**Kick-off: standard-size servo for model boats**

We supply a large maker of ready-to-run model boats. It needs a standard-size radio-control servo to steer the rudder, and will sell the same unit as a spare. We plan for 100,000 a year. This is a cheap product and the customer reopens the price every year, so piece cost and assembly minutes matter more than tooling.

**Work**
- Pull 2 kg on a pushrod 15 mm from the shaft for a short time, on 4.8 V as on 6 V. Hold 0.12 N m for good.
- Turn 60 degrees in 0.15 s at 6 V, unloaded.
- Reach 90 degrees either side of centre. Pulses of 1 to 2 ms at 50 Hz cover the middle 90 degrees.
- Free play at the shaft under 2 degrees, or the boat wanders.
- Draw no more than 1 A from the receiver, even when the rudder jams.

**Fit**
- It enters a 41 x 20.5 mm cut-out in a 2 mm plate from above, with its lead attached, and rests on the plate. Four 4.6 mm mounting holes lie on 48.5 x 10 mm centres.
- It reaches at most 30 mm below the plate's top face and 16 mm above it. The body stays within the cut-out's width above the plate too, because the receiver sits alongside.
- The customer's horns need a 25-tooth spline, 5.8 mm across and 4 mm long, and a 2.6 mm tapping screw.
- The lead is 300 mm long, with three wires and a three-way plug on 2.54 mm pitch for 0.64 mm square pins.
- Mass is 40 g with the lead.

**Surroundings**
It lives in a closed hull, in damp air. No water is meant to reach it directly.

Processes and suppliers are open.

**Design reasoning**

**What the rudder asks of the motor**

Two kilograms at 15 mm is 2 × 9.81 × 0.015 = 0.29 N m. Sixty degrees in 0.15 s is 400 deg/s, or 67 rpm.

I choose a brushed motor, 17 mm in diameter and 16 mm long: 15,500 rpm at 6 V, with 2.8 mN m at 1 A in stall. A brushless motor would last longer, but it needs a three-phase drive, which a cheap servo can't carry.

The speed fixes the reduction at about 15,500 / 67 = 231, and I settle on 229.5. A jammed motor plus the electronics would exceed 1 A, so the board limits the motor to 0.83 A, or 2.33 mN m. At 90% a stage over four stages, that gives 2.33 × 229.5 × 0.9⁴ = 351 mN m. On 4.8 V the motor stalls at about 0.76 A, which gives 0.32 N m.

A self-locking worm would hold the rudder without current, but it passes at best half the power. On 4.8 V that leaves 2.13 × 229.5 × 0.5 = 244 mN m, which is too little.

**Four wheels in a 20 mm wide body**

The case is 40.5 × 20.2 mm at its widest, which leaves 0.5 and 0.3 mm in the cut-out. The motor stands upright at one end and the output shaft at the other, so every axis is parallel and plain spur gears do. Laying the motor down would save no height, since the can is as thick as it is long, and would add a right-angle stage.

The output wheel has 27 teeth of module 0.6 and measures 17.1 mm over them, about all the width allows. With a 10-tooth pinion it gives 2.7:1. Two more stages would then need 9.2:1 each. Even at module 0.3, with 9-tooth pinions, that means 25 mm wheels. So there are four stages: 9:51, 8:40, 9:27 and 10:27.

Side by side, the four wheels would take 62 mm. I stack them on three axes instead. The first and third gears share a middle pin, the second turns above the motor, and the output stands 11.1 mm from the middle pin. The second gear is shaped like a hat over a raised seat, which houses the motor's pinion and carries the second gear's pin.

**Teeth that survive a stall**

The last mesh carries 0.35 / 0.0081 = 43 N over 3.85 mm of shared face. I estimate 36 to 42 MPa at the most loaded roots, still to be tested. Acetal yields at about 65 MPa, so it takes that for a short time, and the lasting load is a third of it. Module 0.4 on the same centres would raise the stress by half, close to acetal's yield. The last two stages therefore have modules 0.5 and 0.6 and a 25 degree pressure angle for broad roots.

Brass gears would shrug off knocks, but brass is six times as dense and the mass budget has no room for it. Nylon swells in damp air. At 0.7% the first gear grows 0.055 mm on its radius, which takes 0.04 of its mesh's 0.05 mm backlash. All four moulded gears are acetal. Only the motor's pinion is brass, because it must grip a 1.5 mm shaft with a rim of 0.4 mm.

**Keeping the horn still**

The output gear runs on a hollow boss of the gear deck, 4.96 mm in a 5 mm socket, and in a nylon bush under the roof. At 0.35 N m the pushrod pulls 23 N. Taken at the shaft's tip and added to the tooth force, it puts up to about 51 N on the bush and 55 N on the boss. The bush sees 51 / (5.9 × 2.25) = 3.8 MPa. The boss bends at its root with 55 × 3.5 / 10.3 = 19 MPa, about half of what ABS stands. The corner there is still sharp, which raises the stress, so it needs a radius.

The other gears run with 0.03 mm of play on hardened 1.5 mm pins, held at both ends. I estimate 1.5 degrees of lost motion in all. That depends on bores and seats within about 0.01 mm, so their mould steel is left safe and tuned at the first shots. With ordinary moulding scatter some sets would bind.

**Knowing the true angle**

A potentiometer under the deck sends its shaft up through the boss into a slot in the output gear. The slot is 0.03 mm tighter than the shaft's flats, so no play lies between sensor and output shaft. On the third gear the sensor would turn 2.7 × 180 = 486 degrees, more than a plain potentiometer can. The controller stops at 90 degrees each way. A lug on the gear meets ribs in the cover at 95 degrees.

**Three mouldings and one set of screws**

At this volume, injection moulds pay for themselves. A milled metal centre would carry the motor's heat away better, but costs machine time on every piece and adds mass. The case is ABS in three pieces with half a degree of draft: a bottom cover, a middle case with the deck, and a gear cover with the mounting tabs. The lead's notch opens onto the lower seam, so the middle case needs no sliding core for it. One core forms the gear room, bush seat and pin seats of the gear cover, so their centres hold.

Four 1.7 × 28 mm screws from below clamp all three. Separate screws for each cover would double the count.

**Board, lead and heat**

Under the deck, the depth adds up: floor 1.2, room for parts 2.5, board 0.8, motor 16 and deck 2.2 make 22.7 mm. Motor tags and potentiometer legs are soldered straight into the board, with no wires between them. A squeezed rubber grommet holds the lead and ends flush with the wall, so the case can swing into its cut-out.

A jammed motor turns 0.83² × 6 = 4.1 W into heat inside plastic. If a jam lasts, the controller must therefore cut the current to 0.3 A, which awaits its firmware. That leaves 0.3² × 6 = 0.5 W and still gives 0.3 × 2.8 × 229.5 × 0.9⁴ = 126 mN m, where a third of the limit would give only 117.

**From the deck outwards**

The pinion is pressed onto the motor and the bush into the gear cover. Potentiometer and motor go into the middle case and are screwed down. The board is laid on its ribs and soldered there, so its joints carry no strain, and the bottom cover goes on.

The first gear is lowered 0.6 mm aside and slid under the raised seat. Then come the pins, the second gear, the output gear, the third gear, grease, the gear cover and the four screws. For repair, the same screws free the upper three gears. The first gear is held by its pressed pin, and a burnt motor means a new servo.

**Check against the brief**

- **Short pull:** 0.35 N m at 6 V and 0.32 at 4.8 V, against 0.29. At 4.8 V it needs 88% a stage, so it is to be tested.
- **Lasting 0.12 N m:** to be tested for torque and heat, once the controller's firmware is written. At 0.3 A the sum gives 0.126 N m, which is little to spare.
- **Speed:** missed, since 60 / 405 = 0.148 s leaves only 2 ms for gear drag and the run-up from standstill. Before release the motor needs a faster winding, which gives less torque per ampere, so the run-up with the rotor's real inertia, the current limit, both torques and the heat in a jam must be worked out again. The model still has the present, slower motor.
- **Travel:** met mechanically, with stops 5 degrees beyond. The response to the pulses is to be tested with the firmware.
- **Free play:** estimated at 1.5 degrees, to be tested.
- **Current:** 0.85 A at most by design. To be tested, since the limit depends on the same firmware.
- **Depth and height:** met, 26.5 mm below the plate's top face against 30, and 14.5 above against 16.
- **Width, holes, spline, horn screw, lead and plug:** met. The body is 20.2 mm wide against 20.5, with 4.6 mm holes on 48.5 × 10, 25 teeth 5.8 across and 4 long, a 2.2 mm hole for the 2.6 screw, 300 mm of three-wire lead from board to plug, and 2.54 mm pitch.
- **Entry with the lead attached:** I estimate that the tilted case needs nearly all of the 41 mm in a 2 mm plate. To be tried; a thicker plate wants a notch.
- **Mass:** nominally 40 g with the lead, to be weighed. There is no real margin.
- **Damp air:** acetal hardly swells. The press fit takes up to about 0.04 of the bush's 0.1 mm play; what damp takes of the rest must be worked out. The board needs a protective lacquer, which isn't in the model yet. To be tested.
- **Price:** not costed, nor are the assembly minutes counted. Both are due before moulds are ordered.

Two weaknesses stay open. There is no clutch, so a hard knock on the rudder can strip teeth. Either the customer agrees to a spring in the linkage, or the output gear needs a slip clutch. There are no seals at shaft or seams, so a flooded hull will reach the board. I have to ask whether the servo must survive that; if so, it needs an O-ring and gaskets.

design.py (build123d, millimetres) builds the pieces and their assembly, and ends with product, the parts list, where each made piece names the folder of its shop programs. Its other words: bodies: what moves as one, the first standing still; joins: how the copies of a body hold; joints: a tree, each at 0 in the pose drawn; stops: copies that meet at the end of a range; couples: gears, screws, belts and cables; cables: drawn only; order: each copy with the way it comes from, and how far; show: about six seconds of the product at work; yearly: how many are made in a year; spec: the ratings, loads, sizes and flows of such a product; drives: what moves each axis; tools: tool points with their payload. Part 1 of 2:

FILE: design.py
"""Standard 40 g RC servo: one splined output, driven by a brushed motor through four spur stages."""

import math

from build123d import *


# ---------------------------------------------------------------- case, outside
DRAFT = 0.5
LEAN = math.tan(math.radians(DRAFT))
CASE_L, CASE_W, CASE_R = 40.5, 20.2, 1  # at the lower seam
LOWER_SEAM, UPPER_SEAM = 3, 24
TAPER = 2 * (UPPER_SEAM - LOWER_SEAM) * LEAN
COVER_L, COVER_W = CASE_L - TAPER, CASE_W - TAPER  # at the upper seam
SEAM_BREAK, EDGE_BREAK = 0.1, 0.2
TAB_SPAN, TAB_W, TAB_Z, TAB_T, TAB_R, TAB_BLEND = 55, 18, 26.5, 2.5, 1, 0.3
MOUNT_X, MOUNT_Y, MOUNT_D = 48.5, 10, 4.6  # standard servo mount, for a 41 x 20.5 cut-out
ROOF_Z, SHOULDER_Z, SLOPE_X, EDGE_R = 35.2, 32.5, -2.4, 0.5
BEVEL_X, BEVEL_Z = 18.5, 33.4  # bevel of the lead end
HUMP_W, RAMP_FOOT_X, RAMP_TOP_X = 17.8, -19.2, -16.2
PANEL_X0, PANEL_X1, PANEL_W, PANEL_DEPTH = -14.8, -3.2, 16.8, 0.2
MARK_X, MARK_D, MARK_DEPTH = -5.9, 2.2, 0.3
PLATE_X, PLATE_W, PLATE_R, PLATE_Z = -1.2, 18.3, 0.9, 35.6
NOTCH_X, NOTCH_R = -1.8, 2.9
CONE_FOOT_D, CONE_TOP_D, CONE_Z = 14.4, 11, 37
BASE_CHAMFER, PAD_D, PAD_Z = 1.2, 4.6, 0.9  # bottom edge, and the corner pads round the screws

# ---------------------------------------------------------------- gear train
# Bores, seats, boss, journal and bush are precision-moulded: their steel is left safe and tuned at the first shots to 0.01 each way.
# module, pinion teeth, wheel teeth, profile shift (plus on the pinion, minus on the wheel), pressure angle,
# the pinion's addendum in modules (it keeps a land on the teeth), backlash
STAGE_1 = (0.3, 9, 51, 0.5, 20, 0.85, 0.05)  # the first two stages are fast and lightly loaded, and run free
STAGE_2 = (0.375, 8, 40, 0.5, 20, 0.85, 0.05)  # few, stout teeth, which acetal fills round the pin
STAGE_3 = (0.5, 9, 27, 0.25, 25, 0.95, 0.03)  # the last two have broad roots for the stall torque, and run close to hold the horn still
STAGE_4 = (0.6, 10, 27, 0.25, 25, 0.95, 0.03)


def centres(stage):
    return stage[0] * (stage[1] + stage[2]) / 2


def ratio(stage):
    return stage[2] / stage[1]


OUTPUT_X = 10
MIDDLE_X = OUTPUT_X - centres(STAGE_4)
MOTOR_X = MIDDLE_X - centres(STAGE_1)
END_PLAY, TOP_PLAY = 0.05, 0.1  # under each gear, and under the cover's pin seats and the bush
DECK_Z, PAD_H = 22.7, 0.2  # top of the gear deck, and the thrust pad on it
PIN_D, LONG_PIN_L, SHORT_PIN_L, LONG_PIN_Z, SHORT_PIN_Z = 1.5, 13, 9, 21.1, 25.2  # needle rollers
DECK_SEAT_D, COVER_SEAT_D, PIN_END_ROOM = PIN_D - 0.02, PIN_D + 0.01, 0.1  # the pins are pressed into the deck, and dowel the cover
GEAR_BORE = PIN_D + 0.03  # greased running fit
FIRST_Z, FIRST_FACE, FIRST_H = DECK_Z + PAD_H + END_PLAY, 1, 3.1
SECOND_Z, SECOND_FACE, SECOND_H = 24.3, 1.5, 8.6
HAT_D, HAT_BORE, HAT_H, HAT_ROOF = 9.4, 7.6, 5.8, 1.1
HAT_SEAT = 3.1  # the hub inside the hat, which lengthens the bore and rests on the raised seat
THIRD_Z, THIRD_FACE, THIRD_H = FIRST_Z + FIRST_H + END_PLAY, 2.6, 6.9
THIRD_RECESS_D, THIRD_RECESS = 9.4, 1.3
HUB_D, BORE_LEAD = 3.4, 0.15  # thrust faces round the pins, and the bores' lead-in
GATE_WELL_D, GATE_WELL_DEPTH, FIRST_GATE_R, SECOND_GATE_R = 1.8, 0.3, 3.4, 5.4  # wells under the first two gears sink their gate scars
PINION_Z, PINION_L, PINION_BORE, PINION_CHAMFER = 22.1, 2, 1.45, 0.15

# output gear, heights from its underside
OUTPUT_Z, OUTPUT_WHEEL_Z, OUTPUT_FACE = 24.5, 1.25, 4.2
LOWER_HUB_D, OUTPUT_HUB_D, OUTPUT_SHOULDER = 8, 7, 8.9
OUTPUT_RIM_D, OUTPUT_RECESS = 11.2, 1.1
SOCKET_D, SOCKET_DEPTH = 5, 3.5  # runs on the deck's boss
SLOT_DEPTH, SLOT_GRIP = 2.9, 0.03  # the slot is this much narrower than the potentiometer's flats
LUG_W, LUG_R, LUG_TOP = 2.4, 7, 8.4
SPLINE_TEETH, SPLINE_D, SPLINE_ROOT_D, SPLINE_L, TIP_Z = 25, 5.8, 5.35, 4, 41  # Futaba 25T spline
HORN_HOLE_D, HORN_HOLE_DEPTH = 2.2, 9  # for a 2.6 tapping screw
HORN_R, HORN_KG = 15, 2  # the pushrod's hole in the user's horn, and its greatest pull
TRAVEL, OVERTRAVEL = 90, 5  # the controller's limit each way from the centre, and the room from there to the stops
STOP_T, STOP_Y, STOP_L, STOP_Z = 1.2, 4.8, 4.6, 31.4  # ribs in the cover
BUTTRESS_Y, BUTTRESS_L = 5.9, 3.2  # backs each rib
BUSH_BORE, BUSH_D, BUSH_L, BUSH_PRESS = 6, 9, 2.4, 0.04  # pressed into the cover
BUSH_Z = OUTPUT_Z + OUTPUT_SHOULDER + TOP_PLAY
JOURNAL_D = BUSH_BORE - 0.1  # the nylon bush closes as it is pressed in, and again as it takes up water
SHAFT_HOLE_D = 6.3

# ---------------------------------------------------------------- case, inside
WALL, RIB, DECK_RIB_H = 1.2, 0.9, 0.8
CORNER_R, ROOT_R, LEAD_IN = 0.7, 0.3, 0.3  # upright inside corners, roots of walls, mouths of seats
CEILING_Z, PLATE_CEILING_Z = ROOF_Z - WALL, PLATE_Z - WALL
COVER_WALL = 1
LIP, LIP_H, BASE_LIP, LIP_LEAD = 0.95, 1.4, 0.8, 0.2  # lap joints at the seams; the upper one guides the cover onto the pins
LIP_PLAY, BASE_PLAY = 0.03, 0.1  # a side, in the gear cover and round the bottom cover
RIM = COVER_WALL + LIP_PLAY + LIP
SCREW_X, SCREW_Y, SCREW_D, SCREW_L, SCREW_SEAT = 17.85, 7.7, 1.7, 28, 1.8
SCREW_CLEAR_D, SCREW_WAY_D, SCREW_PILOT_D, SCREW_HEAD_D, POST_D = 2, 1.9, 1.3, 3.5, 4.2
BOSS_D, BOSS_BORE, BOSS_Z = SOCKET_D - 0.04, 3.2, OUTPUT_Z + SOCKET_DEPTH - END_PLAY
TURRET_D, TURRET_POST_D, TURRET_CEILING = 6.8, 3.2, 24.4  # raised seat over the pinion
GEAR_ROOM = 16.2  # round the first and second gears
TURRET_Z = SECOND_Z + HAT_SEAT - END_PLAY
SIDE_STEP = 0.6  # the first gear is lowered this far aside, then slid under the raised seat
SEAT_Z = 20.5  # motor and potentiometer bear here
PARTITION_X, PARTITION_Z, POT_RIB_PITCH, POT_RIB_PLAY = -0.85, 12, 8, 0.07

# ---------------------------------------------------------------- motor, sensor, board, lead
MOTOR_D, MOTOR_L, MOTOR_CAP, MOTOR_SHAFT_D, MOTOR_SHAFT_L = 17, 16, 2, 1.5, 3.6
MOTOR_BOSS_D, MOTOR_BOSS_H, SHAFT_PLAY = 4.9, 1.4, 0.1
PILOT_D = MOTOR_BOSS_D + 0.02  # centres the motor's bearing and the potentiometer's collar
MOTOR_SCREW_D, MOTOR_SCREW_L, MOTOR_SCREW_Y, MOTOR_THREAD_L = 1.6, 4, 5.4, 2.9
MOTOR_SCREW_Z, MOTOR_PAD_W = DECK_Z - 0.5, 4.6  # the heads are sunk, clear of the second gear
MOTOR_TAG_Y, MOTOR_TAG_W, MOTOR_TAG_HOLE, TAIL = 6, 1.2, 1.5, 2
POT_W, POT_H, POT_COLLAR_H, POT_SHAFT_D, POT_FLATS, POT_SHAFT_L = 11, 5.5, 0.9, 3, 1.6, 9.8
POT_EAR_X, POT_EAR_W, POT_EAR_T, POT_BOSS_D, POT_SCREW_L = -7.8, 4, 1.2, 3.6, 6  # one screw draws the ear against a boss under the deck
POT_SCREW_X, POT_BOSS_Z = OUTPUT_X + POT_EAR_X, SEAT_Z - POT_H + POT_EAR_T
POT_LEG_Y, POT_LEG_PITCH, POT_LEG_W, POT_LEG_HOLE = 6.2, 2.5, 0.7, 1.1
BOARD_X0, BOARD_X1, BOARD_W, BOARD_T = -18.8, 15, 17.4, 0.8  # held between the case's ribs and the bottom cover's lip
BOARD_Z = SEAT_Z - MOTOR_L - BOARD_T
BOARD_NOTCH_X, BOARD_NOTCH_Y, BOARD_NOTCH_R, BOARD_BEARING_HOLE = -15.5, 5.35, 1.5, 5.4
WIRE_D, LEAD_Z = 1.5, 4.5
WIRE_X, WIRE_PAD_PITCH, WIRE_HOLE = 11, 2.2, 0.9
# The grommet ends flush with the wall, so that the case swings into its cut-out; as fitted
GROMMET_W, GROMMET_H, GROMMET_FLANGE, GROMMET_FLARE = 6.4, 2 * (LEAD_Z - LOWER_SEAM), 0.9, 0.6
GROMMET_SQUEEZE, WIRE_GRIP = 0.5, 0.2  # the neck is moulded this much larger than its notch, the slot smaller than the wires
PLUG_L, PLUG_W, PLUG_T, PLUG_PITCH = 14, 7.9, 2.6, 2.54  # JR-type servo socket for 0.64 square pins
CONTACT_X, CONTACT_L, CONTACT_W = 2, 11, 1.7
# the lead is 300 long: x, y, z, heading and slope from the board through the grommet down to the floor, round one loop and back to the plug
LEAD_OUT = [(14, 0, 5.4, 0, 0), (18.4, 0, LEAD_Z, 0, 0), (21, 0, LEAD_Z, 0, 0), (31, -0.2, 3.4, -1, -0.11), (44, -0.7, 2.2, -4, -0.08),
            (57, -2.1, 1.1, -6, -0.07), (85, -7, WIRE_D / 2, -15, 0), (120, -20, WIRE_D / 2, -20, 0)]
LOOP_X, LOOP_R = 156, 26
LEAD_BACK = [(130, 18, WIRE_D / 2, 205, 0), (102, 6.5, 1, 186, 0)]
PLUG_X, PLUG_Y = 89, 6

UP = (Align.CENTER, Align.CENTER, Align.MIN)
DOWN = (Align.CENTER, Align.CENTER, Align.MAX)
SCREWS = [(sx * SCREW_X, sy * SCREW_Y) for sx in (-1, 1) for sy in (-1, 1)]
MOTOR_SCREWS = [(MOTOR_X, side * MOTOR_SCREW_Y) for side in (-1, 1)]
MOTOR_TAGS = [(MOTOR_X, side * MOTOR_TAG_Y) for side in (-1, 1)]
POT_LEGS = [(OUTPUT_X + k * POT_LEG_PITCH, POT_LEG_Y) for k in (-1, 0, 1)]
WIRE_PADS = [(WIRE_X, k * WIRE_PAD_PITCH) for k in (1, 0, -1)]  # ground, supply, signal


def level(z):
    return Plane.XY.offset(z)


def polar(radius, angle):
    return radius * math.cos(angle), radius * math.sin(angle)


def toothed(z, module, teeth, shift, pressure_angle, addendum, backlash, phase):
    """Involute spur gear with rounded roots, at height z; a tooth stands at phase (in pitches) from +x."""
    alpha = math.radians(pressure_angle)
    pitch_r = module * teeth / 2
    base_r = pitch_r * math.cos(alpha)
    tip_r = pitch_r + module * (addendum + shift)
    root_r = pitch_r - module * (1.25 - shift)
    form_r = max(base_r, root_r + 0.3 * module)
    half_at_base = (math.pi / 2 + 2 * shift * math.tan(alpha) - backlash / 2 / module) / teeth + math.tan(alpha) - alpha
    first, last = (math.sqrt((r / base_r) ** 2 - 1) for r in (form_r, tip_r))
    rolls = [math.sqrt(first**2 + (last**2 - first**2) * k / 5) for k in range(6)]
    flank = [(base_r * math.hypot(1, t), half_at_base - t + math.atan(t)) for t in rolls]
    step = 2 * math.pi / teeth
    rising = [polar(r, phase * step - half) for r, half in flank]
    falling = [polar(r, phase * step + half) for r, half in reversed(flank)]
    with BuildLine() as tooth:
        Spline(rising)
        ThreePointArc(rising[-1], polar(tip_r, phase * step), falling[0])
        Spline(falling)
        ThreePointArc(falling[-1], polar(root_r, (phase + 0.5) * step), polar(form_r, (phase + 1) * step - flank[0][1]))
    with BuildSketch(level(z)) as outline:
        make_face([edge.rotate(Axis.Z, k * 360 / teeth) for k in range(teeth) for edge in tooth.edges()])
    return outline.sketch


def wheel(z, stage):
    module, _, teeth, shift, pressure_angle, _, backlash = stage
    return toothed(z, module, teeth, -shift, pressure_angle, 1, backlash, 0)


def pinion(z, stage, phase=0):
    module, teeth, _, shift, pressure_angle, addendum, backlash = stage
    return toothed(z, module, teeth, shift, pressure_angle, addendum, backlash, phase)


def pinion_tip_d(stage):
    module, teeth, _, shift, _, addendum, _ = stage
    return module * (teeth + 2 * (addendum + shift))


def outline_at(z, length, width, inset=0):
    """The case's plan at height z, drawn in by inset."""
    with BuildSketch(level(z)) as plan:
        RectangleRounded(length - 2 * inset, width - 2 * inset, CASE_R - inset)
    return plan.sketch


def room_at(z, length, width, post_d, corner=0):
    """A room inside the walls, less the four corner posts; corner rounds it where posts and walls meet."""
    with BuildSketch(level(z)) as plan:
        Rectangle(length, width)
        for x, y in SCREWS:
            with Locations((x + math.copysign(post_d / 2, x), y + math.copysign(post_d / 2, y))):
                RectangleRounded(2 * post_d, 2 * post_d, post_d / 2, mode=Mode.SUBTRACT)
        if corner:
            fillet([v for v in plan.vertices() if math.isclose(abs(v.X), length / 2) or math.isclose(abs(v.Y), width / 2)], corner)
    return plan.sketch


def edges_at(part, z):
    """The level edges of a part at height z."""
    return part.edges().filter_by(lambda edge: all(abs((edge @ t).Z - z) < 1e-4 for t in (0, 0.5, 1)))


def drafted(plan, amount, angle=DRAFT):
    """A plan raised (or sunk) by amount, its sides leaning in by angle."""
    with BuildPart() as prism:
        for island in plan.faces():
            with BuildPart():
                straight = extrude(island, amount, dir=(0, 0, 1))
                draft([face for face in straight.faces() if abs(face.normal_at().Z) < 0.1], level(island.center().Z), math.copysign(1, amount) * angle)
    return prism.part


def cover_hump():
    """The level hump over the second gear, with its ramp."""
    with BuildPart() as hump:
        for z, x, width in ((SHOULDER_Z - 0.3, RAMP_FOOT_X - 0.4, HUMP_W + 0.2), (ROOF_Z, RAMP_TOP_X, HUMP_W)):
            with BuildSketch(level(z)):
                with Locations((x / 2, 0)):
                    RectangleRounded(-x, width, EDGE_R)
        loft(ruled=True)
        fillet(hump.edges().group_by(Axis.Z)[-1], EDGE_BREAK)
    return hump.part


def cover_tabs():
    with BuildPart() as tabs:
        with BuildSketch(level(TAB_Z)):
            RectangleRounded(TAB_SPAN, TAB_W, TAB_R)
        extrude(amount=TAB_T, taper=DRAFT)
        fillet(tabs.edges().group_by(Axis.Z)[-1], EDGE_BREAK)
        with Locations(level(TAB_Z)), GridLocations(MOUNT_X, MOUNT_Y, 2, 2):
            Cylinder(MOUNT_D / 2, TAB_T, align=UP, mode=Mode.SUBTRACT)
    return tabs.part


def cover_room():
    """The gear room: it follows the sloped shoulders, and rises into the hump."""
    length, width = COVER_L - 2 * COVER_WALL, COVER_W - 2 * COVER_WALL
    with BuildPart() as room:
        add(drafted(room_at(UPPER_SEAM, length, width, POST_D, CORNER_R), CEILING_Z - UPPER_SEAM))
        fillet(edges_at(room, CEILING_Z), ROOT_R)
        with BuildSketch(Plane.XZ):  # under the ramp and the bevel
            Polygon((-length / 2, UPPER_SEAM), (length / 2, UPPER_SEAM), (length / 2, BEVEL_Z - 0.6), (BEVEL_X - 0.7, CEILING_Z),
                    (RAMP_TOP_X + 0.5, CEILING_Z), (-length / 2, SHOULDER_Z - 1.7), align=None)
        extrude(amount=width, both=True, mode=Mode.INTERSECT)
        for side in (-1, 1):  # under the shoulders
            with BuildPart(mode=Mode.SUBTRACT):
                with BuildSketch(Plane.XZ.offset(side * (HUMP_W / 2 - WALL))):
                    Polygon((-COVER_L / 2, SHOULDER_Z - WALL), (SLOPE_X, CEILING_Z), (-COVER_L / 2, CEILING_Z), align=None)
                shoulder = extrude(amount=side * 2 * WALL)
                draft(min(shoulder.faces().filter_by(Plane.XZ), key=lambda face: abs(face.center().Y)), level(CEILING_Z), -4 * DRAFT)
    return room.part


def make_gear_cover():
    with BuildPart() as cover:
        add(drafted(outline_at(UPPER_SEAM, COVER_L, COVER_W), ROOF_Z - UPPER_SEAM))
        with BuildSketch(Plane.XZ):  # sloped shoulders and the bevel at the lead end
            Polygon((-COVER_L / 2, UPPER_SEAM), (COVER_L / 2, UPPER_SEAM), (COVER_L / 2, BEVEL_Z), (BEVEL_X, ROOF_Z),
                    (SLOPE_X, ROOF_Z), (-COVER_L / 2, SHOULDER_Z), align=None)
        extrude(amount=COVER_W, both=True, mode=Mode.INTERSECT)
        sides = [face for face in cover.faces() if abs(face.normal_at().Z) < 0.1]
        fillet([edge for face in sides for edge in face.edges() if edge.bounding_box().min.Z > TAB_Z], EDGE_R)
        chamfer(cover.edges().group_by(Axis.Z)[0], SEAM_BREAK)
        add(cover_hump())
        add(cover_tabs())
        for side in (-1, 1):  # blend at each tab's root
            root = side * (COVER_L / 2 - (TAB_Z + TAB_T - UPPER_SEAM) * LEAN)
            with BuildSketch(Plane.XZ):
                with Locations((root, TAB_Z + TAB_T)):
                    Rectangle(2 * TAB_BLEND, 2 * TAB_BLEND)
                with Locations((root + side * TAB_BLEND, TAB_Z + TAB_T + TAB_BLEND)):
                    Circle(TAB_BLEND, mode=Mode.SUBTRACT)
            extrude(amount=TAB_W / 2 - 0.25, both=True)
        with BuildSketch(level(ROOF_Z)):  # raised plate
            with Locations(((PLATE_X + BEVEL_X) / 2, 0)):
                RectangleRounded(BEVEL_X - PLATE_X, PLATE_W, PLATE_R)
            with Locations((NOTCH_X, 0)):
                Circle(NOTCH_R, mode=Mode.SUBTRACT)
        extrude(amount=PLATE_Z - ROOF_Z)
        fillet(cover.edges().group_by(Axis.Z)[-1], 0.15)
        with Locations((OUTPUT_X, 0, PLATE_Z)):
            Cone(CONE_FOOT_D / 2, CONE_TOP_D / 2, CONE_Z - PLATE_Z, align=UP)
        with BuildSketch(level(ROOF_Z)):  # label panel
            with Locations(((PANEL_X0 + PANEL_X1) / 2, 0)):
                RectangleRounded(PANEL_X1 - PANEL_X0, PANEL_W, EDGE_BREAK)
        extrude(amount=-PANEL_DEPTH, mode=Mode.SUBTRACT)
        with Locations((MARK_X, 0, ROOF_Z - PANEL_DEPTH - MARK_DEPTH)):  # round mark with a pip
            Cone(MARK_D / 2 - MARK_DEPTH, MARK_D / 2, MARK_DEPTH, align=UP, mode=Mode.SUBTRACT)
            Cone(MARK_D / 5, MARK_D / 8, MARK_DEPTH / 2, align=UP)

        add(cover_room(), mode=Mode.SUBTRACT)
        with BuildSketch(level(CEILING_Z)):  # the ceiling follows the raised plate
            with Locations((PLATE_X + WALL, 0)):
                RectangleRounded(SCREW_X - POST_D / 2 - PLATE_X - 2 * WALL, PLATE_W - 2 * WALL, CORNER_R, align=(Align.MIN, Align.CENTER))
            with Locations((NOTCH_X, 0)):
                Circle(NOTCH_R + WALL, mode=Mode.SUBTRACT)
        extrude(amount=PLATE_CEILING_Z - CEILING_Z, mode=Mode.SUBTRACT)
        with Locations((MARK_X, 0, CEILING_Z)):  # keeps the wall under the mark
            Cone(MARK_D / 2 + 0.2, MARK_D / 2 + 0.8, MARK_DEPTH + 0.1, align=DOWN)
        for x, y in SCREWS:  # pilot holes with lead-ins, cored up to the roof
            depth = (BEVEL_Z if x > 0 else SHOULDER_Z - WALL) - UPPER_SEAM
            with Locations((x, y, UPPER_SEAM)):
                Cone(SCREW_PILOT_D / 2 + 0.04, SCREW_PILOT_D / 2 + 0.04 - depth * LEAN, depth, align=UP, mode=Mode.SUBTRACT)
                Cone(SCREW_CLEAR_D / 2, SCREW_PILOT_D / 2, LEAD_IN, align=UP, mode=Mode.SUBTRACT)
        for x, boss_z, pin_top, mouth in ((MIDDLE_X, THIRD_Z + THIRD_H - THIRD_RECESS + TOP_PLAY, LONG_PIN_Z + LONG_PIN_L, LEAD_IN),
                                          (MOTOR_X, SECOND_Z + SECOND_H + TOP_PLAY, SHORT_PIN_Z + SHORT_PIN_L, BORE_LEAD)):
            with Locations((x, 0, boss_z)):  # pin seats, chamfered clear of the third gear's teeth
                Cone(HUB_D / 2 - LEAD_IN, HUB_D / 2, LEAD_IN, align=UP)
                with Locations((0, 0, LEAD_IN)):
                    Cone(HUB_D / 2, HUB_D / 2 + (CEILING_Z - boss_z) / 5, CEILING_Z - boss_z - LEAD_IN, align=UP)
                Cylinder(COVER_SEAT_D / 2, pin_top + PIN_END_ROOM - boss_z, align=UP, mode=Mode.SUBTRACT)
                Cone(COVER_SEAT_D / 2 + mouth, COVER_SEAT_D / 2, mouth, align=UP, mode=Mode.SUBTRACT)
        with BuildSketch(level(STOP_Z)):  # two buttressed ribs stop the output gear's lug, past the end of its travel
            for side in (-1, 1):
                with Locations(Location((OUTPUT_X, 0), side * OVERTRAVEL)), Locations((-LUG_W / 2, side * (STOP_Y + STOP_L / 2))):
                    Rectangle(STOP_T, STOP_L, align=(Align.MAX, Align.CENTER))
                with Locations((OUTPUT_X - LUG_W / 2 - STOP_T, side * BUTTRESS_Y)):
                    Rectangle(BUTTRESS_L, STOP_T, align=(Align.MAX, Align.CENTER))
        extrude(amount=PLATE_CEILING_Z - STOP_Z)
        with Locations((OUTPUT_X, 0, BUSH_Z)):  # bush seat and shaft hole
            Cylinder(BUSH_D / 2 + WALL, PLATE_CEILING_Z - BUSH_Z, align=UP)
            Cylinder(BUSH_D / 2, BUSH_L, align=UP, mode=Mode.SUBTRACT)
            Cone(BUSH_D / 2 + LEAD_IN, BUSH_D / 2, LEAD_IN, align=UP, mode=Mode.SUBTRACT)
            Cylinder(SHAFT_HOLE_D / 2, CONE_Z - BUSH_Z, align=UP, mode=Mode.SUBTRACT)
    return cover.part


def case_room():
    """The room under the deck, for motor, potentiometer and board."""
    depth = DECK_Z - WALL - LOWER_SEAM
    with BuildPart() as room:
        add(drafted(room_at(LOWER_SEAM, CASE_L - 2 * WALL, CASE_W - 2 * WALL, POST_D - 2 * depth * LEAN, CORNER_R), depth))
        with BuildSketch(level(PARTITION_Z), mode=Mode.PRIVATE) as partition:  # beside the motor
            with Locations((PARTITION_X, 0)):
                Rectangle(RIB, CASE_W)
        add(drafted(partition.sketch, DECK_Z - PARTITION_Z, -DRAFT), mode=Mode.SUBTRACT)
        for z, y in ((SEAT_Z - POT_H, POT_W / 2 + POT_RIB_PLAY), (BOARD_Z + BOARD_T, BOARD_W / 2 - BASE_LIP)):
            with BuildSketch(level(z), mode=Mode.PRIVATE) as ribs:  # stepped ribs square the potentiometer and seat the board
                with Locations((OUTPUT_X, 0)), GridLocations(POT_RIB_PITCH, CASE_W, 2, 2):
                    Rectangle(RIB + 2 * (z - BOARD_Z - BOARD_T) * LEAN, CASE_W - 2 * y)
            add(drafted(ribs.sketch, DECK_Z - z, -DRAFT), mode=Mode.SUBTRACT)
        with BuildSketch(level(SEAT_Z), mode=Mode.PRIVATE) as seats:  # of motor and potentiometer, and the foot of the long pin
            with Locations((MOTOR_X, 0)):
                Circle(TURRET_D / 2)
                SlotCenterToCenter(2 * MOTOR_SCREW_Y, MOTOR_PAD_W, rotation=90)
            with Locations((OUTPUT_X, 0)):
                Circle(TURRET_D / 2 + 0.2)
            with Locations((MIDDLE_X, 0)):
                Circle(HUB_D / 2)
        add(drafted(seats.sketch, DECK_Z - WALL - SEAT_Z, -4 * DRAFT), mode=Mode.SUBTRACT)
        fillet(edges_at(room, DECK_Z - WALL), ROOT_R)
        with BuildSketch(level(POT_BOSS_Z), mode=Mode.PRIVATE) as boss:  # for the potentiometer's screw, tied to the partition
            with Locations((POT_SCREW_X, 0)):
                Circle(POT_BOSS_D / 2)
                Rectangle(POT_SCREW_X - PARTITION_X, RIB, align=(Align.MAX, Align.CENTER))
        add(drafted(boss.sketch, DECK_Z - POT_BOSS_Z, -DRAFT), mode=Mode.SUBTRACT)
    return room.part


def case_turret():
    """The raised seat that houses the pinion and carries the short pin; it is open toward the first gear."""
    with BuildPart() as turret:
        with Locations((MOTOR_X, 0, DECK_Z)):
            Cone(TURRET_D / 2 + 0.05, TURRET_D / 2, TURRET_CEILING + WALL - DECK_Z, align=UP)
        with Locations((MIDDLE_X, 0, DECK_Z)):
            Cone(GEAR_ROOM / 2, GEAR_ROOM / 2 + 0.1, TURRET_Z - DECK_Z, align=UP, mode=Mode.SUBTRACT)
        with Locations((MOTOR_X, 0, TURRET_CEILING)):
            Cone(TURRET_POST_D / 2 + 0.03, TURRET_POST_D / 2, TURRET_Z - TURRET_CEILING, align=UP)
    return turret.part


def case_pinion_room():
    """The motor's pilot hole, which runs on up into the raised seat."""
    with BuildPart() as room:
        with BuildSketch(Plane.XZ.shift_origin((MOTOR_X, 0, 0))):
            Polygon((0, SEAT_Z), (PILOT_D / 2 + LEAD_IN, SEAT_Z), (PILOT_D / 2, SEAT_Z + LEAD_IN), (PILOT_D / 2, SEAT_Z + MOTOR_BOSS_H),
                    (PILOT_D / 2 - 0.15, TURRET_CEILING), (0, TURRET_CEILING), align=None)
        revolve(axis=Axis((MOTOR_X, 0, 0), (0, 0, 1)))
    return room.part


def flared_neck(width, length):
    """The plan of the grommet's neck, along -x from the end wall's outer face; it widens outward, so that it can't be pushed in."""
    with BuildSketch() as plan:
        Polygon((0, -width / 2 - GROMMET_FLARE), (0, width / 2 + GROMMET_FLARE), (-WALL / 2, width / 2), (-length, width / 2),
                (-length, -width / 2), (-WALL / 2, -width / 2), align=None)
    return plan.sketch


def case_notch():
    """The notch for the grommet."""
    with BuildPart() as notch:
        add(drafted(Pos(CASE_L / 2, 0, LOWER_SEAM) * flared_neck(GROMMET_W, 2 * WALL), GROMMET_H))
        add(drafted(outline_at(LOWER_SEAM, CASE_L, CASE_W), UPPER_SEAM - LOWER_SEAM), mode=Mode.INTERSECT)
    return notch.part


def make_middle_case():
    with BuildPart() as case:
        add(drafted(outline_at(LOWER_SEAM, CASE_L, CASE_W), UPPER_SEAM - LOWER_SEAM))
        chamfer(case.edges().group_by(Axis.Z)[-1], SEAM_BREAK)
        extrude(room_at(UPPER_SEAM, COVER_L - 2 * (RIM - LIP), COVER_W - 2 * (RIM - LIP), POST_D + 2 * LIP_PLAY, CORNER_R), LIP_H)  # lip
        chamfer(case.edges().group_by(Axis.Z)[-1], LIP_LEAD)
        with BuildSketch(level(DECK_Z), mode=Mode.PRIVATE) as deck:  # the rim is relieved round the first and second gears
            add(room_at(0, COVER_L - 2 * RIM, COVER_W - 2 * RIM, POST_D))
            with Locations((MIDDLE_X + SIDE_STEP / 2, 0)):
                SlotCenterToCenter(SIDE_STEP, GEAR_ROOM)
            with Locations((MOTOR_X, 0)):
                Circle(GEAR_ROOM / 2)
        add(drafted(deck.sketch, UPPER_SEAM + LIP_H - DECK_Z, -DRAFT), mode=Mode.SUBTRACT)
        add(case_room(), mode=Mode.SUBTRACT)
        add(case_turret())
        add(case_pinion_room(), mode=Mode.SUBTRACT)
        with Locations(*[(x, y, MOTOR_SCREW_Z) for x, y in MOTOR_SCREWS]):  # counterbored holes of the motor screws
            Cylinder(MOTOR_SCREW_D / 2 + 0.1, MOTOR_SCREW_Z - SEAT_Z, align=DOWN, mode=Mode.SUBTRACT)
            Cylinder(SCREW_HEAD_D / 2, DECK_Z - MOTOR_SCREW_Z, align=UP, mode=Mode.SUBTRACT)
        with Locations((POT_SCREW_X, 0, POT_BOSS_Z)):  # pilot hole of the potentiometer's screw
            Cone(SCREW_PILOT_D / 2 + 0.05, SCREW_PILOT_D / 2, DECK_Z - WALL - POT_BOSS_Z, align=UP, mode=Mode.SUBTRACT)
            Cone(SCREW_CLEAR_D / 2, SCREW_PILOT_D / 2, LEAD_IN, align=UP, mode=Mode.SUBTRACT)
        with Locations((MIDDLE_X, 0, DECK_Z)):  # thrust pad of the first gear
            Cylinder(HUB_D / 2 + 0.4, PAD_H, align=UP)
        for x, floor, mouth in ((MIDDLE_X, LONG_PIN_Z, DECK_Z + PAD_H), (MOTOR_X, SHORT_PIN_Z, TURRET_Z)):
            with Locations((x, 0, mouth)):  # pin seats
                Cylinder(DECK_SEAT_D / 2, mouth - floor, align=DOWN, mode=Mode.SUBTRACT)
                Cone(DECK_SEAT_D / 2, DECK_SEAT_D / 2 + BORE_LEAD, BORE_LEAD, align=DOWN, mode=Mode.SUBTRACT)
        with Locations((OUTPUT_X, 0, DECK_Z)):  # output boss with its ribs
            Box(RIB, COVER_W - 2 * WALL, DECK_RIB_H, align=UP)
            Cone(BOSS_D / 2 + (BOSS_Z - DECK_Z) * LEAN, BOSS_D / 2, BOSS_Z - DECK_Z, align=UP)
        with Locations((OUTPUT_X + BOSS_D / 4, 0, DECK_Z)):
            Box(COVER_L / 2 - WALL - OUTPUT_X - BOSS_D / 4, RIB, DECK_RIB_H, align=(Align.MIN, Align.CENTER, Align.MIN))
        chamfer(edges_at(case, BOSS_Z), LEAD_IN)
        with Locations((OUTPUT_X, 0, SEAT_Z)):  # pilot and shaft hole of the potentiometer
            Cylinder(PILOT_D / 2, POT_COLLAR_H + 0.1, align=UP, mode=Mode.SUBTRACT)
            Cone(PILOT_D / 2 + LEAD_IN, PILOT_D / 2, LEAD_IN, align=UP, mode=Mode.SUBTRACT)
            Cone(BOSS_BORE / 2 + 0.08, BOSS_BORE / 2, BOSS_Z - SEAT_Z, align=UP, mode=Mode.SUBTRACT)
        with Locations(*[(x, y, LOWER_SEAM) for x, y in SCREWS]):  # screw ways; they taper with the posts, so the wall is even
            Cone(SCREW_WAY_D / 2, SCREW_WAY_D / 2 + TAPER / 2, UPPER_SEAM - LOWER_SEAM, align=UP, mode=Mode.SUBTRACT)
        add(case_notch(), mode=Mode.SUBTRACT)
    return case.part


def make_bottom_cover():
    inside_l, inside_w = CASE_L - 2 * (WALL + BASE_PLAY), CASE_W - 2 * (WALL + BASE_PLAY)
    lip_h = BOARD_Z - LOWER_SEAM
    with BuildPart() as cover:
        add(drafted(outline_at(LOWER_SEAM, CASE_L, CASE_W), -LOWER_SEAM))
        chamfer(cover.edges().group_by(Axis.Z)[-1], SEAM_BREAK)
        for plane, half in ((Plane.XZ, CASE_L / 2), (Plane.YZ, CASE_W / 2)):  # chamfered bottom edges
            with BuildSketch(plane):
                Polygon((BASE_CHAMFER - half, 0), (half - BASE_CHAMFER, 0), (half + LOWER_SEAM - BASE_CHAMFER, LOWER_SEAM),
                        (BASE_CHAMFER - LOWER_SEAM - half, LOWER_SEAM), align=None)
            extrude(amount=CASE_L, both=True, mode=Mode.INTERSECT)
        with BuildPart(mode=Mode.PRIVATE) as pads:  # the corners are square, and end above the floor
            add(drafted(outline_at(LOWER_SEAM, CASE_L, CASE_W), PAD_Z - LOWER_SEAM))
            with Locations((0, 0, BASE_CHAMFER + 0.3)):
                Box(CASE_L, CASE_W, LOWER_SEAM, align=UP, mode=Mode.SUBTRACT)
            extrude(room_at(0, CASE_L, CASE_W, PAD_D), LOWER_SEAM, mode=Mode.SUBTRACT)
        add(pads.part)
        with BuildPart(mode=Mode.PRIVATE) as corners:
            Box(CASE_L, CASE_W, PAD_Z, align=UP)
            extrude(room_at(0, CASE_L, CASE_W, PAD_D), PAD_Z, mode=Mode.SUBTRACT)
        add(corners.part, mode=Mode.SUBTRACT)
        with BuildSketch(level(LOWER_SEAM)):  # lip: it enters the case and carries the board
            add(room_at(0, inside_l, inside_w, POST_D, CORNER_R))
            with Locations((SCREW_X, 0)):
                Rectangle(2 * WALL + 1, 2 * SCREW_Y, mode=Mode.SUBTRACT)
        extrude(amount=lip_h)
        chamfer(cover.edges().group_by(Axis.Z)[-1], LIP_LEAD)
        with BuildSketch(level(WALL)):  # tray
            add(room_at(0, inside_l - 2 * (BASE_LIP + CORNER_R), inside_w - 2 * (BASE_LIP + CORNER_R), PAD_D + 2 * (BASE_LIP + CORNER_R)))
            offset(amount=CORNER_R)
        extrude(amount=LOWER_SEAM - WALL, mode=Mode.SUBTRACT)
        fillet(edges_at(cover, WALL).filter_by(lambda edge: abs(edge.center().X) < CASE_L / 2 - WALL and abs(edge.center().Y) < CASE_W / 2 - WALL), ROOT_R)
        with BuildSketch(level(LOWER_SEAM)):  # inside of the lip
            with Locations((BASE_LIP, 0)):
                Rectangle(inside_l, inside_w - 2 * BASE_LIP)
        extrude(amount=lip_h, mode=Mode.SUBTRACT)
        with Locations((CASE_L / 2 - WALL, 0, LOWER_SEAM)):  # room for the grommet's flange
            Box(2 * BASE_LIP + WALL, GROMMET_W + 2 * GROMMET_FLANGE + 0.2, GROMMET_FLANGE + 0.1, align=(Align.MAX, Align.CENTER, Align.MAX), mode=Mode.SUBTRACT)
        with Locations(*SCREWS):  # counterbored screw holes
            Cylinder(SCREW_HEAD_D / 2, SCREW_SEAT, align=UP, mode=Mode.SUBTRACT)
            Cylinder(SCREW_CLEAR_D / 2, LOWER_SEAM, align=UP, mode=Mode.SUBTRACT)
    return cover.part


def gate_well(radius):
    """The well in a wheel's underside that its gate's scar stands in."""
    with BuildPart() as well:
        with Locations((radius, 0, 0)):
            Cone(GATE_WELL_D / 2, (GATE_WELL_D - GATE_WELL_DEPTH) / 2, GATE_WELL_DEPTH, align=UP)
    return well.part


def make_first_gear():
    with BuildPart() as gear:
        extrude(wheel(0, STAGE_1), FIRST_FACE)
        extrude(pinion(FIRST_FACE, STAGE_2, 0.5), FIRST_H - FIRST_FACE)
        Cylinder(GEAR_BORE / 2, FIRST_H, align=UP, mode=Mode.SUBTRACT)
        with Locations((0, 0, FIRST_H)):  # the pin enters from above
            Cone(GEAR_BORE / 2, GEAR_BORE / 2 + BORE_LEAD, BORE_LEAD, align=DOWN, mode=Mode.SUBTRACT)
        add(gate_well(FIRST_GATE_R), mode=Mode.SUBTRACT)
    return gear.part


def make_second_gear():
    with BuildPart() as gear:
        extrude(wheel(0, STAGE_2), SECOND_FACE)
        with Locations((0, 0, SECOND_FACE)):  # the hat, which covers the raised seat
            Cone(HAT_D / 2, HAT_D / 2 - 0.1, HAT_H - SECOND_FACE, align=UP)
        fillet(gear.edges().group_by(Axis.Z)[-1], 0.6)
        Cone(HAT_BORE / 2, HAT_BORE / 2 - 0.1, HAT_H - HAT_ROOF, align=UP, mode=Mode.SUBTRACT)
        with Locations((0, 0, HAT_SEAT)):
            Cylinder(HUB_D / 2, HAT_H - HAT_ROOF - HAT_SEAT, align=UP)
        fillet(edges_at(gear, HAT_H - HAT_ROOF).sort_by(SortBy.RADIUS)[-1], ROOT_R)
        fillet(edges_at(gear, SECOND_FACE).sort_by(SortBy.LENGTH)[-1], ROOT_R)
        extrude(pinion(HAT_H, STAGE_3), SECOND_H - HAT_H)
        with Locations((0, 0, HAT_SEAT)):
            Cylinder(GEAR_BORE / 2, SECOND_H, align=UP, mode=Mode.SUBTRACT)
            Cone(GEAR_BORE / 2 + BORE_LEAD, GEAR_BORE / 2, BORE_LEAD, align=UP, mode=Mode.SUBTRACT)
        add(gate_well(SECOND_GATE_R), mode=Mode.SUBTRACT)
    return gear.part


def make_third_gear():
    with BuildPart() as gear:
        extrude(pinion(0, STAGE_4), THIRD_H - THIRD_FACE)
        extrude(wheel(THIRD_H - THIRD_FACE, STAGE_3), THIRD_FACE)
        with Locations((0, 0, THIRD_H)):
            Cone(THIRD_RECESS_D / 2 - 0.2, THIRD_RECESS_D / 2, THIRD_RECESS, align=DOWN, mode=Mode.SUBTRACT)
        fillet(edges_at(gear, THIRD_H - THIRD_RECESS), ROOT_R)
        Cylinder(GEAR_BORE / 2, THIRD_H, align=UP, mode=Mode.SUBTRACT)
        Cone(GEAR_BORE / 2 + BORE_LEAD, GEAR_BORE / 2, BORE_LEAD, align=UP, mode=Mode.SUBTRACT)
    return gear.part


def make_output_gear():
    top, web_z, wheel_top = TIP_Z - OUTPUT_Z, OUTPUT_WHEEL_Z + OUTPUT_FACE / 2, OUTPUT_WHEEL_Z + OUTPUT_FACE
    step = 2 * math.pi / SPLINE_TEETH
    with BuildPart() as gear:
        extrude(wheel(OUTPUT_WHEEL_Z, STAGE_4), OUTPUT_FACE)
        with Locations((0, 0, wheel_top)):  # both faces are cored out to an even web
            Cone(OUTPUT_RIM_D / 2 - 0.2, OUTPUT_RIM_D / 2, OUTPUT_RECESS, align=DOWN, mode=Mode.SUBTRACT)
        with Locations((0, 0, OUTPUT_WHEEL_Z)):
            Cone(OUTPUT_RIM_D / 2, OUTPUT_RIM_D / 2 - 0.2, OUTPUT_RECESS, align=UP, mode=Mode.SUBTRACT)
        with BuildSketch(Plane.XZ):  # hub, shoulder and journal
            Polygon((0, 0), (LOWER_HUB_D / 2, 0), (LOWER_HUB_D / 2 + 0.05, web_z), (OUTPUT_HUB_D / 2 + 0.1, web_z), (OUTPUT_HUB_D / 2, OUTPUT_SHOULDER),
                    (JOURNAL_D / 2, OUTPUT_SHOULDER), (JOURNAL_D / 2, top - SPLINE_L), (0, top - SPLINE_L), align=None)
        revolve(axis=Axis.Z)
        fillet(edges_at(gear, OUTPUT_WHEEL_Z + OUTPUT_RECESS) + edges_at(gear, wheel_top - OUTPUT_RECESS), ROOT_R)
        with BuildSketch(level(top - SPLINE_L)):  # serration for the horn
            Polygon(*[polar(d / 2, (k + part) * step) for k in range(SPLINE_TEETH)
                      for d, part in ((SPLINE_D, -0.12), (SPLINE_D, 0.12), (SPLINE_ROOT_D, 0.42), (SPLINE_ROOT_D, 0.58))], align=None)
        extrude(amount=SPLINE_L)
        with BuildSketch(Plane.XZ):  # its tip leads into the bush and the horn
            Polygon((SPLINE_D / 2 - BORE_LEAD, top), (SPLINE_D / 2 + BORE_LEAD, top - 4 * BORE_LEAD), (SPLINE_D / 2 + BORE_LEAD, top), align=None)
        revolve(axis=Axis.Z, mode=Mode.SUBTRACT)
        with BuildSketch(level(wheel_top - OUTPUT_RECESS)):  # stop lug
            Rectangle(LUG_R, LUG_W, align=(Align.MIN, Align.CENTER))
        extrude(amount=LUG_TOP - wheel_top + OUTPUT_RECESS)
        Cone(SOCKET_D / 2 + SOCKET_DEPTH * LEAN, SOCKET_D / 2, SOCKET_DEPTH, align=UP, mode=Mode.SUBTRACT)
        Cone(SOCKET_D / 2 + LEAD_IN, SOCKET_D / 2, LEAD_IN, align=UP, mode=Mode.SUBTRACT)
        with BuildSketch(level(SOCKET_DEPTH)):  # slot, a press fit on the potentiometer's flats
            Circle(POT_SHAFT_D / 2 + 0.1)
            Rectangle(POT_SHAFT_D + 1, POT_FLATS - SLOT_GRIP, mode=Mode.INTERSECT)
        extrude(amount=SLOT_DEPTH, mode=Mode.SUBTRACT)
        chamfer(edges_at(gear, SOCKET_DEPTH).filter_by(GeomType.LINE), BORE_LEAD)
        with Locations((0, 0, top)):
            Cone(HORN_HOLE_D / 2 - 0.08, HORN_HOLE_D / 2, HORN_HOLE_DEPTH, align=DOWN, mode=Mode.SUBTRACT)
    return gear.part


def make_pinion():
    with BuildPart() as gear:
        extrude(pinion(0, STAGE_1), PINION_L)
        tip_r = pinion_tip_d(STAGE_1) / 2
        Cone(tip_r - PINION_CHAMFER, tip_r - PINION_CHAMFER + PINION_L, PINION_L, align=UP, mode=Mode.INTERSECT)
        Cylinder(PINION_BORE / 2, PINION_L, align=UP, mode=Mode.SUBTRACT)
        Cone(PINION_BORE / 2 + PINION_CHAMFER, PINION_BORE / 2, PINION_CHAMFER, align=UP, mode=Mode.SUBTRACT)
    return gear.part


def make_bush():
    with BuildPart() as bush:
        Cylinder((BUSH_D + BUSH_PRESS) / 2, BUSH_L, align=UP)
        Cylinder(BUSH_BORE / 2, BUSH_L, align=UP, mode=Mode.SUBTRACT)
        circles = bush.edges().filter_by(GeomType.CIRCLE).group_by(Axis.Z)
        chamfer(circles[-1].sort_by(SortBy.RADIUS)[-1], LEAD_IN)  # leads into the cover
        chamfer(bush.edges().filter_by(GeomType.CIRCLE).group_by(Axis.Z)[0].sort_by(SortBy.RADIUS)[0], BORE_LEAD)  # leads over the spline
    return bush.part


def make_grommet():
    """Along x from the outer face of the end wall."""
    neck_l = WALL + 0.05
    with BuildPart() as grommet:
        extrude(flared_neck(GROMMET_W + GROMMET_SQUEEZE, neck_l), (GROMMET_H + GROMMET_SQUEEZE) / 2, both=True)
        with BuildSketch(Plane.YZ.offset(-neck_l)):  # the flange takes a pull on the lead
            RectangleRounded(GROMMET_W + 2 * GROMMET_FLANGE, GROMMET_H + 2 * GROMMET_FLANGE, 0.8)
        extrude(amount=-GROMMET_FLANGE)
        with BuildSketch(Plane.YZ):  # grips the three wires
            SlotOverall(3 * WIRE_D - WIRE_GRIP, WIRE_D - WIRE_GRIP)
        extrude(amount=-neck_l - GROMMET_FLANGE, mode=Mode.SUBTRACT)
    return grommet.part


def make_board():
    with BuildPart() as board:
        with BuildSketch() as plan:
            with Locations(((BOARD_X0 + BOARD_X1) / 2, 0)):
                Rectangle(BOARD_X1 - BOARD_X0, BOARD_W)
            with Locations((BOARD_NOTCH_X - CASE_W / 2, 0)), GridLocations(0, 2 * BOARD_NOTCH_Y + CASE_W, 1, 2):  # clear of the screw posts
                RectangleRounded(CASE_W, CASE_W, BOARD_NOTCH_R, mode=Mode.SUBTRACT)
            fillet(plan.vertices().group_by(Axis.X)[0] + plan.vertices().group_by(Axis.Y)[0] + plan.vertices().group_by(Axis.Y)[-1], 0.5)
            for places, d in (([(MOTOR_X, 0)], BOARD_BEARING_HOLE), (MOTOR_TAGS, MOTOR_TAG_HOLE), (POT_LEGS, POT_LEG_HOLE), (WIRE_PADS, WIRE_HOLE)):
                with Locations(*places):
                    Circle(d / 2, mode=Mode.SUBTRACT)
        extrude(amount=BOARD_T)
    return board.part


def make_motor():
    """The can's front lies on z = 0."""
    with BuildPart() as motor:
        Cylinder(MOTOR_D / 2, MOTOR_L - MOTOR_CAP, align=DOWN)
        fillet(motor.edges().group_by(Axis.Z)[-1], 0.8)
        Cylinder(MOTOR_D / 2 - 0.4, MOTOR_L, align=DOWN)  # end cap
        Cylinder(MOTOR_BOSS_D / 2, MOTOR_BOSS_H, align=UP)  # front bearing
        chamfer(motor.edges().group_by(Axis.Z)[-1], 0.3)
        with Locations((0, 0, -MOTOR_L)):
            Cylinder(MOTOR_BOSS_D / 2, MOTOR_BOSS_H, align=DOWN)  # rear bearing
            with GridLocations(0, 2 * MOTOR_TAG_Y, 1, 2):
                Box(MOTOR_TAG_W, 0.3, TAIL, align=DOWN)
        with Locations((0, 0, MOTOR_BOSS_H)):
            Cylinder(MOTOR_SHAFT_D / 2 + 0.02, MOTOR_BOSS_H + MOTOR_L, align=DOWN, mode=Mode.SUBTRACT)
        with GridLocations(0, 2 * MOTOR_SCREW_Y, 1, 2):
            Cylinder(MOTOR_SCREW_D / 2, MOTOR_THREAD_L, align=DOWN, mode=Mode.SUBTRACT)
        with Locations(polar(MOTOR_D / 3, math.radians(55))):  # vent
            Cylinder(0.9, 1, align=DOWN, mode=Mode.SUBTRACT)
        with GridLocations(MOTOR_D, 0, 2, 1):  # the magnets' stops, lanced into the can
            Box(2.4, 2, 1.2, align=DOWN, mode=Mode.SUBTRACT)
    return motor.part


def make_motor_shaft():
    with BuildPart() as shaft:
        with Locations((0, 0, MOTOR_SHAFT_L)):
            Cylinder(MOTOR_SHAFT_D / 2, MOTOR_SHAFT_L + MOTOR_L - SHAFT_PLAY, align=DOWN)
        chamfer(shaft.edges().group_by(Axis.Z)[-1], 0.15)
    return shaft.part


def make_potentiometer():
    """The body's front lies on z = 0; three long legs reach through the board."""
    with BuildPart() as pot:
        with BuildSketch():
            RectangleRounded(POT_W, POT_W, 0.8)
        extrude(amount=-POT_H)
        chamfer(pot.edges().group_by(Axis.Z)[-1], 0.4)
        Cylinder(MOTOR_BOSS_D / 2, POT_COLLAR_H, align=UP)
        chamfer(pot.edges().group_by(Axis.Z)[-1], BORE_LEAD)
        with BuildSketch(level(-POT_H)):  # mounting ear
            SlotCenterPoint((-POT_W / 2, 0), (POT_EAR_X, 0), POT_EAR_W)
            with Locations((POT_EAR_X, 0)):
                Circle(SCREW_WAY_D / 2, mode=Mode.SUBTRACT)
        extrude(amount=POT_EAR_T)
        with Locations(*[(x - OUTPUT_X, y + 0.15, -POT_H / 2) for x, y in POT_LEGS]):
            Box(POT_LEG_W, POT_LEG_Y - POT_W / 2 + 0.5, 0.3, align=(Align.CENTER, Align.MAX, Align.MAX))
            Box(POT_LEG_W, 0.3, MOTOR_L + TAIL - POT_H / 2, align=(Align.CENTER, Align.MAX, Align.MAX))
        with Locations((0, 0, POT_COLLAR_H)):
            Cylinder(POT_SHAFT_D / 2 + 0.02, POT_H, align=DOWN, mode=Mode.SUBTRACT)
    return pot.part


def make_potentiometer_shaft():
    flats_z = BOSS_Z - SEAT_Z - 0.3
    with BuildPart() as shaft:
        with Locations((0, 0, POT_SHAFT_L)):
            Cylinder(POT_SHAFT_D / 2, POT_SHAFT_L + POT_H - POT_COLLAR_H - SHAFT_PLAY, align=DOWN)
        with Locations((0, 0, flats_z)), GridLocations(0, POT_FLATS + POT_SHAFT_D, 1, 2):
            Box(POT_SHAFT_D, POT_SHAFT_D, POT_SHAFT_L, align=UP, mode=Mode.SUBTRACT)
        chamfer(shaft.edges().group_by(Axis.Z)[-1], 0.3)
    return shaft.part


def needle(length):
    with BuildPart() as pin:
        Cylinder(PIN_D / 2, length, align=UP)
        chamfer(pin.edges().filter_by(GeomType.CIRCLE), 0.1)
    return pin.part


def make_long_pin():
    return needle(LONG_PIN_L)


def make_short_pin():
    return needle(SHORT_PIN_L)


def pan_screw(d, length, head_d, head_h, point):
    """Pan head with a cross recess; it bears on z = 0, and the shank points down."""
    with BuildPart() as screw:
        Cylinder(head_d / 2, head_h, align=UP)
        fillet(screw.edges().group_by(Axis.Z)[-1], head_h / 2)
        Cylinder(d / 2, length - point, align=DOWN)
        with Locations((0, 0, point - length)):
            Cone(max(d / 2 - point, 0.2), d / 2, point, align=DOWN)
        for plane in (Plane.XZ, Plane.YZ):
            with BuildSketch(plane):
                Polygon((-0.15 * d, 0.3 * head_h), (0.15 * d, 0.3 * head_h), (0.55 * d, head_h), (-0.55 * d, head_h), align=None)
            extrude(amount=0.12 * d, both=True, mode=Mode.SUBTRACT)
    return screw.part


def make_case_screw():
    return pan_screw(SCREW_D, SCREW_L, head_d=3.2, head_h=1.4, point=1.4)


def make_potentiometer_screw():
    return pan_screw(SCREW_D, POT_SCREW_L, head_d=3.2, head_h=1.4, point=1.4)


def make_motor_screw():
    return pan_screw(MOTOR_SCREW_D, MOTOR_SCREW_L, head_d=3.2, head_h=1.3, point=0.2)


def make_plug():
    """Along x from the end where the wires enter."""
    with BuildPart() as plug:
        Box(PLUG_L, PLUG_W, PLUG_T, align=(Align.MIN, Align.CENTER, Align.CENTER))
        chamfer(plug.edges().filter_by(Axis.X).group_by(Axis.Z)[0], 0.6)  # two bevels key it in the receiver
        with GridLocations(0, PLUG_PITCH, 1, 3):
            Box(CONTACT_X + CONTACT_L, CONTACT_W + 0.1, CONTACT_W + 0.1, align=(Align.MIN, Align.CENTER, Align.CENTER), mode=Mode.SUBTRACT)
            Box(PLUG_L, 1, 1, align=(Align.MIN, Align.CENTER, Align.CENTER), mode=Mode.SUBTRACT)
        with Locations((PLUG_L - 5, 0, 0)), GridLocations(0, PLUG_PITCH, 1, 3):  # latch windows
            Box(3, 1.4, PLUG_T, align=UP, mode=Mode.SUBTRACT)
    return plug.part

def make_contact():
    with BuildPart() as contact:
        with Locations((CONTACT_L, 0, 0)):  # socket
            Box(CONTACT_L / 2, CONTACT_W, CONTACT_W, align=(Align.MAX, Align.CENTER, Align.CENTER))
            Box(CONTACT_L / 2 - 0.5, 0.64, 0.64, align=(Align.MAX, Align.CENTER, Align.CENTER), mode=Mode.SUBTRACT)
        with BuildSketch(Plane.YZ):  # crimp barrel
            Circle(CONTACT_W / 2 - 0.02)
        extrude(amount=CONTACT_L / 2)
        with BuildSketch(Plane.XZ):  # lance, which catches in the window
            Polygon((PLUG_L - 8.45, CONTACT_W / 2), (PLUG_L - 6.2, CONTACT_W / 2), (PLUG_L - 8.45, CONTACT_W / 2 + 0.4), align=None)
        extrude(amount=0.4, both=True)
    return contact.part


def wire(k):
    """The way of wire k of the lead: 1 ground, 0 supply, -1 signal."""
    loop = [(LOOP_X + x, y, WIRE_D / 2, heading, 0) for heading in range(0, 181, 45) for x, y in [polar(LOOP_R, math.radians(heading - 90))]]
    stations = [(WIRE_X, 0, BOARD_Z + BOARD_T, 0, 0.4, WIRE_PAD_PITCH)]
    stations += [(*station, WIRE_D) for station in LEAD_OUT + loop + LEAD_BACK]
    stations += [(PLUG_X, PLUG_Y, PLUG_T / 2, 180, 0, PLUG_PITCH), (PLUG_X - CONTACT_X, PLUG_Y, PLUG_T / 2, 180, 0, PLUG_PITCH)]
    way = []
    for x, y, z, heading, slope, pitch in stations:
        dx, dy = polar(1, math.radians(heading))
        way.append(["case", [x - k * pitch * dy, y + k * pitch * dx, z], [dx, dy, slope]])
    return way


if __name__ == "__main__":
    case_screw, motor_screw, contact = make_case_screw(), make_motor_screw(), make_contact()
    plug_place = Location((PLUG_X, PLUG_Y, PLUG_T / 2), (0, 0, 180))
    assembly = Compound(children=[
        Location() * make_middle_case(),  # Middle case-1
        Location() * make_bottom_cover(),  # Bottom cover-1
        Location() * make_gear_cover(),  # Gear cover-1
        Location((OUTPUT_X, 0, BUSH_Z)) * make_bush(),  # Bush-1
        Location((OUTPUT_X, 0, OUTPUT_Z)) * make_output_gear(),  # Output gear-1
        Location((MIDDLE_X, 0, THIRD_Z)) * make_third_gear(),  # Third gear-1
        Location((MOTOR_X, 0, SECOND_Z)) * make_second_gear(),  # Second gear-1
        Location((MIDDLE_X, 0, FIRST_Z)) * make_first_gear(),  # First gear-1
        Location((MOTOR_X, 0, PINION_Z)) * make_pinion(),  # Pinion-1
        Location((MIDDLE_X, 0, LONG_PIN_Z)) * make_long_pin(),  # Long pin-1
        Location((MOTOR_X, 0, SHORT_PIN_Z)) * make_short_pin(),  # Short pin-1
        Location((MOTOR_X, 0, SEAT_Z)) * make_motor(),  # Motor-1
        Location((MOTOR_X, 0, SEAT_Z)) * make_motor_shaft(),  # Motor shaft-1
        Location((OUTPUT_X, 0, SEAT_Z)) * make_potentiometer(),  # Potentiometer-1
        Location((OUTPUT_X, 0, SEAT_Z)) * make_potentiometer_shaft(),  # Potentiometer shaft-1
        Location((POT_SCREW_X, 0, SEAT_Z - POT_H), (180, 0, 0)) * make_potentiometer_screw(),  # Potentiometer screw-1
        Location((0, 0, BOARD_Z)) * make_board(),  # Board-1
        Location((CASE_L / 2, 0, LEAD_Z)) * make_grommet(),  # Grommet-1
        *[Location((x, y, MOTOR_SCREW_Z)) * motor_screw for x, y in MOTOR_SCREWS],  # Motor screw
        *[Location((x, y, SCREW_SEAT), (180, 0, 0)) * case_screw for x, y in SCREWS],  # Case screw
        plug_place * make_plug(),  # Plug-1
        *[plug_place * Location((CONTACT_X, k * PLUG_PITCH, 0)) * contact for k in (1, 0, -1)],  # Contact
    ])

MOTOR = "brushed DC motor 17 x 16, 6 V, 15500 rpm, stall 2.8 mN m at 1 A, knurled 1.5 shaft"
POT = "servo potentiometer 11 mm, 5k linear, 220 deg, shaft 3 with two flats, mounting ear"
PLUG = "servo lead plug for supply and signal, 3-way 2.54 mm, 6 V DC 3 A, with crimped sockets"
Z = [0, 0, 1]
ABOVE, BELOW = [0, 0, 1], [0, 0, -1]

product = {
    "name": "Standard 40 g RC servo",
    "yearly": 100000,
    "pieces": {
        "Gear cover": {"folder": "gear_cover", "material": "ABS", "finish": "#1c1c1e plastic"},
        "Middle case": {"folder": "middle_case", "material": "ABS", "finish": "#1c1c1e plastic"},
        "Bottom cover": {"folder": "bottom_cover", "material": "ABS", "finish": "#1c1c1e plastic"},
        "Output gear": {"folder": "output_gear", "material": "acetal (POM)", "finish": "white plastic"},
        "Third gear": {"folder": "third_gear", "material": "acetal (POM)", "finish": "white plastic"},
        "Second gear": {"folder": "second_gear", "material": "acetal (POM)", "finish": "white plastic"},
        "First gear": {"folder": "first_gear", "material": "acetal (POM)", "finish": "white plastic"},
        "Pinion": {"folder": "pinion", "material": "brass C360", "finish": "brass"},
        "Bush": {"folder": "bush", "material": "PA6", "finish": "#e8e2d0 plastic"},
        "Grommet": {"folder": "grommet", "material": "rubber EPDM", "finish": "black rubber"},
        "Board": {"folder": "board", "material": "FR4", "finish": "green plastic"},
        "Long pin": {"bought": f"hardened ground pin (needle roller) {PIN_D} x {LONG_PIN_L}, steel", "material": "hardened steel, 60 HRC", "finish": "ground steel", "grams": 0.18},
        "Short pin": {"bought": f"hardened ground pin (needle roller) {PIN_D} x {SHORT_PIN_L}, steel", "material": "hardened steel, 60 HRC", "finish": "ground steel", "grams": 0.12},
        "Motor": {"bought": MOTOR, "material": "steel", "finish": "zinc steel", "grams": 16.5,
                  "threads": [{"male": False, "d": MOTOR_SCREW_D, "pitch": 0.35, "from": [0, y, 0], "to": [0, y, -MOTOR_THREAD_L]} for _, y in MOTOR_SCREWS]},
        "Motor shaft": {"bought": MOTOR, "material": "steel", "finish": "steel", "grams": 0.3},
        "Potentiometer": {"bought": POT, "material": "PBT", "finish": "black plastic", "grams": 1.5},
        "Potentiometer shaft": {"bought": POT, "material": "brass", "finish": "brass", "grams": 0.7},
        "Motor screw": {"bought": f"ISO7045 M{MOTOR_SCREW_D}x{MOTOR_SCREW_L}"},  # bought with a nylon locking patch, drawn plain
        "Potentiometer screw": {"bought": f"TAPPING {SCREW_D}x{POT_SCREW_L}"},
        "Case screw": {"bought": f"TAPPING {SCREW_D}x{SCREW_L}"},
        "Plug": {"bought": PLUG, "material": "PA66", "finish": "black plastic", "grams": 0.2},
        "Contact": {"bought": PLUG, "material": "brass", "finish": "gold", "grams": 0.1},
    },
    "bodies": {
        "case": ["Middle case-1"],
        "output": ["Output gear-1", "Potentiometer shaft-1"],
        "third gear": ["Third gear-1"],
        "second gear": ["Second gear-1"],
        "first gear": ["First gear-1"],
        "rotor": ["Motor shaft-1", "Pinion-1"],
    },
    "joins": [
        ["Pinion-1", "Motor shaft-1", "press"],
        ["Long pin-1", "Middle case-1", "press"],
        ["Short pin-1", "Middle case-1", "press"],
        ["Bush-1", "Gear cover-1", "press"],
        ["Potentiometer shaft-1", "Output gear-1", "press"],
        ["Motor-1", "Board-1", "solder"],
        ["Potentiometer-1", "Board-1", "solder"],
    ],
    "joints": [
        {"name": "output", "type": "hinge", "on": "case", "moves": "output", "at": [OUTPUT_X, 0, BUSH_Z], "axis": Z, "range": [-TRAVEL, TRAVEL]},
        {"name": "third gear", "type": "hinge", "on": "case", "moves": "third gear", "at": [MIDDLE_X, 0, THIRD_Z], "axis": Z},
        {"name": "second gear", "type": "hinge", "on": "case", "moves": "second gear", "at": [MOTOR_X, 0, TURRET_Z], "axis": Z},
        {"name": "first gear", "type": "hinge", "on": "case", "moves": "first gear", "at": [MIDDLE_X, 0, FIRST_Z], "axis": Z},
        {"name": "rotor", "type": "hinge", "on": "case", "moves": "rotor", "at": [MOTOR_X, 0, SEAT_Z], "axis": Z},
    ],
    "stops": [{"joint": "output", "at": side * (TRAVEL + OVERTRAVEL), "between": ["Output gear-1", "Gear cover-1"]} for side in (-1, 1)],
